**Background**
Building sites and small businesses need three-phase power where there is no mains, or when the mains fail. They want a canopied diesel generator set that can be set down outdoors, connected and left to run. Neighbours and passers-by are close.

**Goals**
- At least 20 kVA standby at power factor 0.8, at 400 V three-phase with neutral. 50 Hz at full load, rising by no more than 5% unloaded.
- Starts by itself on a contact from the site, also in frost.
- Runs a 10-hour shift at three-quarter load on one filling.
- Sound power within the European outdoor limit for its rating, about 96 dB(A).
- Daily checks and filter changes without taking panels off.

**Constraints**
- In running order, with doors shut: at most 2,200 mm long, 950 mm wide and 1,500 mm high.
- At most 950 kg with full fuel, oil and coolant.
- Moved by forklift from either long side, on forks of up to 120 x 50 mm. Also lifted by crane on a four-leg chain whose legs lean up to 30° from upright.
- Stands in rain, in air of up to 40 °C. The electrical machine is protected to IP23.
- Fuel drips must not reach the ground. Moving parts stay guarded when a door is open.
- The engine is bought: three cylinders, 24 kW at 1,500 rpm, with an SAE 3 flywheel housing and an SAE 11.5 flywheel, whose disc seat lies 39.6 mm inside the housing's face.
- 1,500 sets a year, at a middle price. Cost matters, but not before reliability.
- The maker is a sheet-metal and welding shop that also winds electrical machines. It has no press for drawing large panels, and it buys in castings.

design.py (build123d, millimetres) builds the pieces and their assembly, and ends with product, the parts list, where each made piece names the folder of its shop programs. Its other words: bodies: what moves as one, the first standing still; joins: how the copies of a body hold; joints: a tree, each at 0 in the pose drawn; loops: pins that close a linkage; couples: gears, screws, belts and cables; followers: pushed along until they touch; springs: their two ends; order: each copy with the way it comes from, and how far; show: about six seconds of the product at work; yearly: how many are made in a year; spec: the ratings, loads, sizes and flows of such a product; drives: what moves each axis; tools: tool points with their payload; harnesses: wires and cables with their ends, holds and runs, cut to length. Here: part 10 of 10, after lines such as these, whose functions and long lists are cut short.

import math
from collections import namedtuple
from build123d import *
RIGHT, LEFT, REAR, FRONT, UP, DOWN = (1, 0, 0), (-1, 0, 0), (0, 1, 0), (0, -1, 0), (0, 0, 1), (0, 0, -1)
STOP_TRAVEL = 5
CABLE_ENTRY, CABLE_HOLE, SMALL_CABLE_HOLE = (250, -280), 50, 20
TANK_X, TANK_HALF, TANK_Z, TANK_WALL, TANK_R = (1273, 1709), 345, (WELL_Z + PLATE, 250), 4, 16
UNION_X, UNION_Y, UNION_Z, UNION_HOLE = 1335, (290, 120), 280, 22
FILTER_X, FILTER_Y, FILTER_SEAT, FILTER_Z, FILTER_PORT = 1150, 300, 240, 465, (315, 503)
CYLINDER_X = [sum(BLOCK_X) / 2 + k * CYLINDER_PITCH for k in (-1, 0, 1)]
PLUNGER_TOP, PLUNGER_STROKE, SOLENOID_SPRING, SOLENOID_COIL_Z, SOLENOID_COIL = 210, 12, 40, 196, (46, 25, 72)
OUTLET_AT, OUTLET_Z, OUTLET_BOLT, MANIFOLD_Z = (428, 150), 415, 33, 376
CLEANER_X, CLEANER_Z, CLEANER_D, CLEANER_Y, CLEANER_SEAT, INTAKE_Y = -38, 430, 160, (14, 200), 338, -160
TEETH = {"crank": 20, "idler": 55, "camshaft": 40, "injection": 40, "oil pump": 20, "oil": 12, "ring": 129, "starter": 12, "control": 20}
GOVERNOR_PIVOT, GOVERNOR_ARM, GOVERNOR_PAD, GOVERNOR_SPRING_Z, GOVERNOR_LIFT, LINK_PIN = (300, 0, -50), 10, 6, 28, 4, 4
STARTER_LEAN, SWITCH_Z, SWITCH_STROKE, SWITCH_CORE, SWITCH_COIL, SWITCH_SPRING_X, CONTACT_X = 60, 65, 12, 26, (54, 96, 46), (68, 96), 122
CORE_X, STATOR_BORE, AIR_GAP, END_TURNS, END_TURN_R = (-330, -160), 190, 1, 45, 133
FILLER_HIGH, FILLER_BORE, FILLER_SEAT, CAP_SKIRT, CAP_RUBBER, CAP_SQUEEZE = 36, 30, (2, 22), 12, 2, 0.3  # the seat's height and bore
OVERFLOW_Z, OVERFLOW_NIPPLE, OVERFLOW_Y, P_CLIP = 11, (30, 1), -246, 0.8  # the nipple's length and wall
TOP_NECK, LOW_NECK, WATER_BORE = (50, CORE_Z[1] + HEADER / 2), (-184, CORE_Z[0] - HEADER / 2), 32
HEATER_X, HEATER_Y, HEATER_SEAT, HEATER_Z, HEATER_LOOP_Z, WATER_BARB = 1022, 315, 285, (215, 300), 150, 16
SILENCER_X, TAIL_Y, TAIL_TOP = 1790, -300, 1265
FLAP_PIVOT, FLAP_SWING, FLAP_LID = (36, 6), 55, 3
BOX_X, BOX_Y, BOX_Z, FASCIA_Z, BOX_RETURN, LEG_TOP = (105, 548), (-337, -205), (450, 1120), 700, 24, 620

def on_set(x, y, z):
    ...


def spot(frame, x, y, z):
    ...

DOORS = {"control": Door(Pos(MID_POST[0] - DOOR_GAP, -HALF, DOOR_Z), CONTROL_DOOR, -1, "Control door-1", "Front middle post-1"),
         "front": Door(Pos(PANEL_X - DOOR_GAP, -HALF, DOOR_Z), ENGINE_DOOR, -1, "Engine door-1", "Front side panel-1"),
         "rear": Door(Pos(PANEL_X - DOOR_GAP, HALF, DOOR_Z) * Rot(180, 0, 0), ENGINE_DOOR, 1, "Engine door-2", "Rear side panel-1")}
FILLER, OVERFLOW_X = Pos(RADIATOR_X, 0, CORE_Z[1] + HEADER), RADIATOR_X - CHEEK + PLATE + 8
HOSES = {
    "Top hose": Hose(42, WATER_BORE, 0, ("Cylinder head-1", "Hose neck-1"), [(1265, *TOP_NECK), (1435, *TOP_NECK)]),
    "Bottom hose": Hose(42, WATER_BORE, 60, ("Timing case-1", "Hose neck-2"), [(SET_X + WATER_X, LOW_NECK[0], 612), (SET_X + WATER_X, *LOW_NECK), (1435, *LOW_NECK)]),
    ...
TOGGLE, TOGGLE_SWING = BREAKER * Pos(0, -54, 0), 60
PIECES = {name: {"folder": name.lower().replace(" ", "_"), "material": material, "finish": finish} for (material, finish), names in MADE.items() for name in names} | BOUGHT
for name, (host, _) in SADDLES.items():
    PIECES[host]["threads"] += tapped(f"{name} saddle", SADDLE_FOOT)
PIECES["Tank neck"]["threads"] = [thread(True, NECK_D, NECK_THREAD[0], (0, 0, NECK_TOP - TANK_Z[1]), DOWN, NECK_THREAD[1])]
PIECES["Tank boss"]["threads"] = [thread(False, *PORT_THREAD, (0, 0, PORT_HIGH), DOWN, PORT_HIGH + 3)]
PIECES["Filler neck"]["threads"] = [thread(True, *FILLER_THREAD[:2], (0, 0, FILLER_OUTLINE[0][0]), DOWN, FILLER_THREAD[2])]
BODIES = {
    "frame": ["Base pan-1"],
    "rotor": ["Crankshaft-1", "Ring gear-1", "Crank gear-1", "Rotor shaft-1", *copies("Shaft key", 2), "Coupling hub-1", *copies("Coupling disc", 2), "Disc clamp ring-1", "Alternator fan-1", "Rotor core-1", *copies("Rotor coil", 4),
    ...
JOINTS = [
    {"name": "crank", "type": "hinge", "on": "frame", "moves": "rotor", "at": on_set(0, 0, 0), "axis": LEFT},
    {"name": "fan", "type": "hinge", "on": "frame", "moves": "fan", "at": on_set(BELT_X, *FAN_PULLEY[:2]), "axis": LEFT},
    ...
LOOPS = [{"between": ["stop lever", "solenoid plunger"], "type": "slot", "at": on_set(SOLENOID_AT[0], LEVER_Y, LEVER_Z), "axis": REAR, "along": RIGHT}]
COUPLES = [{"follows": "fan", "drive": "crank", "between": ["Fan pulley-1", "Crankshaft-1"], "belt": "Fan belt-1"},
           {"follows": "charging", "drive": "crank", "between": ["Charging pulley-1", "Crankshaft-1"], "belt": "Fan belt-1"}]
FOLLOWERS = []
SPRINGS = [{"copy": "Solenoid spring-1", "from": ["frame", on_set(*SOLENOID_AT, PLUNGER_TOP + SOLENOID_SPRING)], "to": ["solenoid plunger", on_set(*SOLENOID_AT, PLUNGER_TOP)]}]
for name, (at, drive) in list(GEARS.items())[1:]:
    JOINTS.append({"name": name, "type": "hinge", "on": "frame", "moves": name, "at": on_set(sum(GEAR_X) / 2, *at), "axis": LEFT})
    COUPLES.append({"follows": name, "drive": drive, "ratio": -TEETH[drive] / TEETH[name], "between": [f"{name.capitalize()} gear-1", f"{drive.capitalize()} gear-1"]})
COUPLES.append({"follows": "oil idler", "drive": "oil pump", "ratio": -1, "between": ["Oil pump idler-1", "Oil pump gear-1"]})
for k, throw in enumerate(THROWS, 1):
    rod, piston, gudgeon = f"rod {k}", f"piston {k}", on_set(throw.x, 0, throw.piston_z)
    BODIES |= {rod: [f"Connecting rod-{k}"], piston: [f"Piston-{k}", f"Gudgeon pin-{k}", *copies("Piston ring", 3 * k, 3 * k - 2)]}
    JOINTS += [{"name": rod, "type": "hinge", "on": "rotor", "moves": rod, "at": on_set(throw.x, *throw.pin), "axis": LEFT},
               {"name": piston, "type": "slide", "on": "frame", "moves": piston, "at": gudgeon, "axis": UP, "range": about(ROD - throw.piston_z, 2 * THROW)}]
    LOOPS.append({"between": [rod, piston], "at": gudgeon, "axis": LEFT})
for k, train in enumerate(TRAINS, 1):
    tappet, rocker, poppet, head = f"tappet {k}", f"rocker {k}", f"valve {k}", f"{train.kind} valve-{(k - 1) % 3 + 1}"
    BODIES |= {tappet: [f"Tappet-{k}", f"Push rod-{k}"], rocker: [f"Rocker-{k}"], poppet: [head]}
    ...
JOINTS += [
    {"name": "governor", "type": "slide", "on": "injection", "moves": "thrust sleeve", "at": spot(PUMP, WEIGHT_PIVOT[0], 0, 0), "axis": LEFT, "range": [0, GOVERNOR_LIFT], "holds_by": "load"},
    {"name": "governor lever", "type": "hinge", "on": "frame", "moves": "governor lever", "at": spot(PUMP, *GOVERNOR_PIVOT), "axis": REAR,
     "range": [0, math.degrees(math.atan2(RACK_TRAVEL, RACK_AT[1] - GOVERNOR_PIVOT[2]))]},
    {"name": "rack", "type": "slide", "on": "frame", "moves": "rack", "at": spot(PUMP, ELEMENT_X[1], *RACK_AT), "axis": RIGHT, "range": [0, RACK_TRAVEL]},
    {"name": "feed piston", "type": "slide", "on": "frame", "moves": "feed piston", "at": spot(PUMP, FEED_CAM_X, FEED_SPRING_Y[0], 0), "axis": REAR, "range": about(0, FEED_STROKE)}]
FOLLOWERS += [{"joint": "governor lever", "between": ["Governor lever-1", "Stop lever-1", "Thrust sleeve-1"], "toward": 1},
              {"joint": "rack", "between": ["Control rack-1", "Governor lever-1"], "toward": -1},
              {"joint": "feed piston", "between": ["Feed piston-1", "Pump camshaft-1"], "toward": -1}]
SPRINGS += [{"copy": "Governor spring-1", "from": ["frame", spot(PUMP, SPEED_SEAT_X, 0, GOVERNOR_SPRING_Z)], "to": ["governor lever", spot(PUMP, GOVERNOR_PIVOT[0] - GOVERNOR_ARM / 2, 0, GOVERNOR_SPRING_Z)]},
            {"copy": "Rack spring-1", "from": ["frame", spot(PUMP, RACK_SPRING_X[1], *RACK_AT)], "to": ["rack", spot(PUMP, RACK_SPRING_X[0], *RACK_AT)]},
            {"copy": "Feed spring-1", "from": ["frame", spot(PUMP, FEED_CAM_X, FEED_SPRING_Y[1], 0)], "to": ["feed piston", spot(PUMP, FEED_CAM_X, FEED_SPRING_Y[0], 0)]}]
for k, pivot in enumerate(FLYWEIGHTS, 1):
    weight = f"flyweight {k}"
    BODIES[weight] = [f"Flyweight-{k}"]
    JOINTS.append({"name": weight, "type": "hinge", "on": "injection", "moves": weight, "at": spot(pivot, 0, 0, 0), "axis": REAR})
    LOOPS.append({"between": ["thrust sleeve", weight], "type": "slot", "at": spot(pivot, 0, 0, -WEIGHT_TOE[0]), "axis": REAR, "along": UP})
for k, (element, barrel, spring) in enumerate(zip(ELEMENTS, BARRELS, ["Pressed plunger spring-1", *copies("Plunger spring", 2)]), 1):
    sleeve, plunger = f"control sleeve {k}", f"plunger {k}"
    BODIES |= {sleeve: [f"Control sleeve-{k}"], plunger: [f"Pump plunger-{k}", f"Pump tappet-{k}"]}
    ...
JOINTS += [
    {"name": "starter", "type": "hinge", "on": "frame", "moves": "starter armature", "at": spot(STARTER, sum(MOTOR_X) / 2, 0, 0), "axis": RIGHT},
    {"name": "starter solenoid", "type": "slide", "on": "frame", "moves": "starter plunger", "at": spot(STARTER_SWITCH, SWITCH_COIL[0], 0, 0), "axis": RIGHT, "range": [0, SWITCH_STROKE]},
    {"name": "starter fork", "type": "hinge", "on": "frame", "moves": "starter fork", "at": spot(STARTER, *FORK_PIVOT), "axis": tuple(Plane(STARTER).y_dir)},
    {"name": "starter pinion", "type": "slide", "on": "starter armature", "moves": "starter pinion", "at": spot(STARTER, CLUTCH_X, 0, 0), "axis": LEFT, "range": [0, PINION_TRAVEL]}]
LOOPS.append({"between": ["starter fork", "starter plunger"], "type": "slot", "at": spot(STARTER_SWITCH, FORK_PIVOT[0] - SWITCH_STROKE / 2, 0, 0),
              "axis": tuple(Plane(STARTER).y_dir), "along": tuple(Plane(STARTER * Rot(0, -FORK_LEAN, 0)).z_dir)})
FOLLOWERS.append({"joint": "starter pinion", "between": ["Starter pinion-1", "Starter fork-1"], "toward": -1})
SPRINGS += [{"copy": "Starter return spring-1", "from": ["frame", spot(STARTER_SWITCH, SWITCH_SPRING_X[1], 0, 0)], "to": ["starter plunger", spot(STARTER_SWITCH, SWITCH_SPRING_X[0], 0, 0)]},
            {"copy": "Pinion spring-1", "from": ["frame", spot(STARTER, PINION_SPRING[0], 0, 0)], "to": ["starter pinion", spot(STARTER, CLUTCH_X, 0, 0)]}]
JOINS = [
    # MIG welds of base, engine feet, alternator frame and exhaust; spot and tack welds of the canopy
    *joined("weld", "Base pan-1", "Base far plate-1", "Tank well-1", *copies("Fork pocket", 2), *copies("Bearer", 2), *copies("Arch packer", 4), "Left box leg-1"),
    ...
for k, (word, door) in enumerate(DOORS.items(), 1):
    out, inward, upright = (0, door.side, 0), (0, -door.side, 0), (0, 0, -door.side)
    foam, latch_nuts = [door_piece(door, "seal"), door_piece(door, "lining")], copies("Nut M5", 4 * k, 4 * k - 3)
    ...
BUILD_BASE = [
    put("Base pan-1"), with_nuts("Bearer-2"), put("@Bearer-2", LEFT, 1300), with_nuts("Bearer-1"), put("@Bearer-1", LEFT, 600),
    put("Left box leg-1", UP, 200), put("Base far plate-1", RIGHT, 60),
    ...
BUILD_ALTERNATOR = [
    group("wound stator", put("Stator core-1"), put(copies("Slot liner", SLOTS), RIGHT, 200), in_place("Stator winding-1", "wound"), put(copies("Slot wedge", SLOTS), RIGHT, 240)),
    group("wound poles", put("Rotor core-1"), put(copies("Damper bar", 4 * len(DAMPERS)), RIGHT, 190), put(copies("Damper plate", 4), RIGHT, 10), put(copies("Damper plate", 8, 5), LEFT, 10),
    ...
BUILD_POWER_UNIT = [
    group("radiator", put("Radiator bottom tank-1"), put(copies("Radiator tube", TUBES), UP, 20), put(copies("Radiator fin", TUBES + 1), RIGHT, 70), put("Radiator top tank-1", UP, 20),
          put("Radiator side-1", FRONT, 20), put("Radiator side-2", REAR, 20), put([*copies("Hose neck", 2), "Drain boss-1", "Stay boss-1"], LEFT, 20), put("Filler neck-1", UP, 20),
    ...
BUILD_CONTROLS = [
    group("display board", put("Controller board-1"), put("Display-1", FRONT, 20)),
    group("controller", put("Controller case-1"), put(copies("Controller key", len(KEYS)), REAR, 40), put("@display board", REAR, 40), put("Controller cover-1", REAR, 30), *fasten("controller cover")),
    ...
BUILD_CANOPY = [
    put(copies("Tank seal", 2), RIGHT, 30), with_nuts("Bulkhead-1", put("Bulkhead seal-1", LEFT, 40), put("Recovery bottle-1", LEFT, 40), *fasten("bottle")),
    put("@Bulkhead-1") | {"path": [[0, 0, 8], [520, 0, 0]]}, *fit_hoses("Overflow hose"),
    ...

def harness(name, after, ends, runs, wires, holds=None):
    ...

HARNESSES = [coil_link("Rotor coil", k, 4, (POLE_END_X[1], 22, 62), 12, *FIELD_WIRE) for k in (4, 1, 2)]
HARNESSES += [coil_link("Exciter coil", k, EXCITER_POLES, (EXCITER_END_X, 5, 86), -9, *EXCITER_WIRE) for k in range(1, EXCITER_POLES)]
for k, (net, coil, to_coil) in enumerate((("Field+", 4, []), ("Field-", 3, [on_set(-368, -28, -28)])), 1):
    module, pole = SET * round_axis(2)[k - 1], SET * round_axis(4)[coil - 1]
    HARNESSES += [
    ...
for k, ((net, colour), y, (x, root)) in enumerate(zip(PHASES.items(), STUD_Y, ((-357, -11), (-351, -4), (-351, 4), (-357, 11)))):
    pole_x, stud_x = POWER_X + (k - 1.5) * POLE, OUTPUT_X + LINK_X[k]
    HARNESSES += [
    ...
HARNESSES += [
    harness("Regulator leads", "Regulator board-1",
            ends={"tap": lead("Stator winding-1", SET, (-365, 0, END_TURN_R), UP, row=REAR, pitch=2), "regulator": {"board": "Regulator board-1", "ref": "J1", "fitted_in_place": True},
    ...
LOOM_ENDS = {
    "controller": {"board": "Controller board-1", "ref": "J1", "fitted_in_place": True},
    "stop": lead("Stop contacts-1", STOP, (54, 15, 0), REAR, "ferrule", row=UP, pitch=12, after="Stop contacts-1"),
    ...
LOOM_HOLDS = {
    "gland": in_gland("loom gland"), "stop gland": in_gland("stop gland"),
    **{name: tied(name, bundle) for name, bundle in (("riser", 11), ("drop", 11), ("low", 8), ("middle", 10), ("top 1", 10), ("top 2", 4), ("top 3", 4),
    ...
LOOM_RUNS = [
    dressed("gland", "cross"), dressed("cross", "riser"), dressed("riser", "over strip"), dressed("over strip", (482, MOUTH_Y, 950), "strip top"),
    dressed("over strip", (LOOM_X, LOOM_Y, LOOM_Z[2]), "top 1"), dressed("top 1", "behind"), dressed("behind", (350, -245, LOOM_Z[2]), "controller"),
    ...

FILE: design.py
LOOM_WIRES = [
    ["DYNAMO", "dynamo.1", "feed.2", "10 mm2 flex red", 35], ["FEED", "feed.1", "fuse line.2", "6 mm2 red", 8], ["GND", "block.1", "strip foot.1", "2.5 mm2 black", 6],
    ["+12V", "fuses.1", "controller.2", "1 mm2 red", 1], ["GND", "strip top.1", "controller.1", "1 mm2 black", 1],
    ["CHARGE", "charger.2", "fuses.2", "1.5 mm2 red", 4.4], ["GND", "charger.3", "strip foot.3", "1.5 mm2 black", 4.4],
    ["+12V", "controller.3", "stop.1", "0.75 mm2 red", 0.4], ["STOP", "stop.2", "controller.4", "0.75 mm2 yellow", 0.4], ["REMOTE", "strip top.4", "controller.8", "0.5 mm2 violet", 0.01],
    ["RUN", "controller.5", "run top.1", "0.75 mm2 white", 0.2], ["CRANK", "controller.6", "start top.1", "0.75 mm2 orange", 0.2],
    ["GND", "run foot.1", "start foot.1", "0.75 mm2 black", 0.2], ["GND", "start foot.1", "strip foot.2", "0.75 mm2 black", 0.4],
    ["RUN FEED", "fuses.3", "run foot.2", "1.5 mm2 red", 1], ["START FEED", "fuses.4", "start foot.2", "2.5 mm2 red", 5],
    ["FUEL", "run top.2", "solenoid.1", "1.5 mm2 yellow", 1],
    ["START", "start top.2", "starter switch.1", "2.5 mm2 orange", 5], ["START", "starter switch.1", "solenoid.2", "2.5 mm2 orange", 5], ["GND", "solenoid.3", "block.1", "2.5 mm2 black", 5],
    ["EXCITE", "controller.7", "dynamo field.1", "0.75 mm2 brown", 0.2],
    *[[net, f"{sender}.{pin}", f"controller.{2 * k + pin + 8}", f"0.5 mm2 {colour}", 0.02]
      for k, sender in enumerate(("oil", "coolant", "level")) for pin, net, colour in ((1, sender.upper(), "green"), (2, "GND", "black"))],
]
HARNESSES.append(harness("Control loom", "@Control box-1", LOOM_ENDS, LOOM_RUNS, LOOM_WIRES, LOOM_HOLDS))

UNLATCH, SWING = {f"{word} handle": 90 for word in DOORS}, {f"{word} door": 115 for word in DOORS}

product = {
    "name": "Canopied diesel generator set 22 kVA",
    "yearly": 1500,
    "pieces": PIECES,
    "bodies": BODIES,
    "joins": JOINS,
    "joints": JOINTS,
    "loops": LOOPS,
    "couples": COUPLES,
    "followers": FOLLOWERS,
    "springs": SPRINGS,
    "drives": [{"joint": "crank", "by": ["Engine block-1", "Crankshaft-1"], "rated": 153, "peak": 168, "speed": 9000, "brake": False},  # 24 kW at 1500 rpm
               {"joint": "fuel solenoid", "by": ["Stop solenoid-1", "Solenoid plunger-1"], "rated": 90, "peak": 160, "speed": 120, "brake": False},
               {"joint": "starter", "by": ["Starter-1", "Starter armature-1"], "rated": 13, "peak": 35, "speed": 10800, "brake": False},  # 2.5 kW at 1800 rpm; it cranks at 167 rpm
               {"joint": "starter solenoid", "by": ["Starter-1", "Starter plunger-1"], "rated": 120, "peak": 200, "speed": 300, "brake": False}],
    "tools": [{"on": "Rotor core-1", "at": on_set(sum(CORE_X) / 2, 0, 0), "payload_kg": 0}],
    "harnesses": HARNESSES,
    "order": BUILD_BASE + BUILD_ALTERNATOR + BUILD_POWER_UNIT + BUILD_CONTROLS + BUILD_CANOPY,
    "show": [{"move": UNLATCH, "seconds": 0.5}, {"move": {f"{word} latch": 90 for word in DOORS}, "seconds": 0.5}, {"move": SWING, "seconds": 1.5},
             {"move": {"fuel solenoid": PLUNGER_STROKE, "starter solenoid": SWITCH_STROKE}, "seconds": 0.2},
             {"move": {"crank": 120, "starter": 120 * TEETH["ring"] / TEETH["starter"]}, "seconds": 0.4}, {"move": {"starter solenoid": 0}, "seconds": 0.1},
             {"move": {"crank": 360, "governor": GOVERNOR_LIFT - 1, "rain flap": 45}, "seconds": 0.4, "steady": True},
             {"move": {"crank": 720, "governor": 1, "breaker": TOGGLE_SWING}, "seconds": 0.5, "steady": True}, {"move": {"crank": 1980}, "seconds": 1.75, "steady": True},
             {"move": {"crank": 2160, "governor": 0, "emergency stop": STOP_TRAVEL, "fuel solenoid": 0, "rain flap": 0}, "seconds": 0.6}],
    "spec": {"size": [1960, 820, 1285], "grams": 715000,  # dry: without fuel, oil and coolant
             "volts": 400, "amps": 32, "hz": 50, "watts": 17600, "ka": 0.35, "watts_lost": 2500, "cooling": "fan", "ip": "IP23",
             "hot": {"Coolant heater-1": 60, "Exhaust manifold-1": 450, "Exhaust pipe-1": 400, "Long bellows-1": 400, "Link pipe-1": 400, "Silencer shell-1": 250},
             "loads": [{"joint": "crank", "newton_metres": 153}, {"in": "Radiator top tank-1", "bar": 0.9}],
             "flows": [{"of": "coolant", "bar": 0.9, "in": (1330, *LOW_NECK), "out": (1330, *TOP_NECK), "bore": 8},
                       {"of": "coolant", "bar": 0.9, "in": (HEATER_X, HEATER_Y, 190), "out": (HEATER_X, HEATER_Y, 400), "bore": 8},
                       {"of": "coolant", "in": spot(FILLER, 0, 3 - FILLER_BORE / 2, OVERFLOW_Z), "out": tuple(Vector(HOSES["Overflow hose"].path[-1]) + (0, 0, 10)), "bore": 4},
                       {"of": "air", "in": on_set(CLEANER_X, 0, CLEANER_Z), "out": on_set(CYLINDER_X[-1], INTAKE_Y, CLEANER_Z), "bore": 36},
                       {"of": "exhaust gas", "in": on_set(CYLINDER_X[0], OUTLET_AT[1], MANIFOLD_Z), "out": (SILENCER_X, TAIL_Y, TAIL_TOP - 30), "open": {"rain flap": FLAP_SWING}, "bore": 32},
                       {"of": "diesel", "in": (UNION_X, UNION_Y[0], TANK_Z[0] + 30), "out": (FILTER_X - 50, *FILTER_PORT), "bore": 4},
                       {"of": "diesel", "in": (FILTER_X + 50, *FILTER_PORT), "out": (UNION_X, UNION_Y[1], TANK_Z[0] + 30), "bore": 3}],
             "mates": [["Flywheel housing-1", "SAE housing 3"], ["Adaptor-1", "SAE adaptor 3"], ["Crankshaft-1", "SAE flywheel 11.5"], ["Coupling disc-2", "SAE disc 11.5"],
                       ["Relay rail-1", "DIN rail"], ["Breaker-1", "DIN foot"], ["Stop pocket-1", "22 mm hole"], ["Stop switch-1", "22 mm device"],
                       ["Battery-1", "battery post +"], ["Battery-1", "battery post -"], ["Control box-1", "gland hole M32", (*CABLE_ENTRY, BOX_Z[0]), DOWN], ["Stud M8x40-1", "stud M8"]]},
}
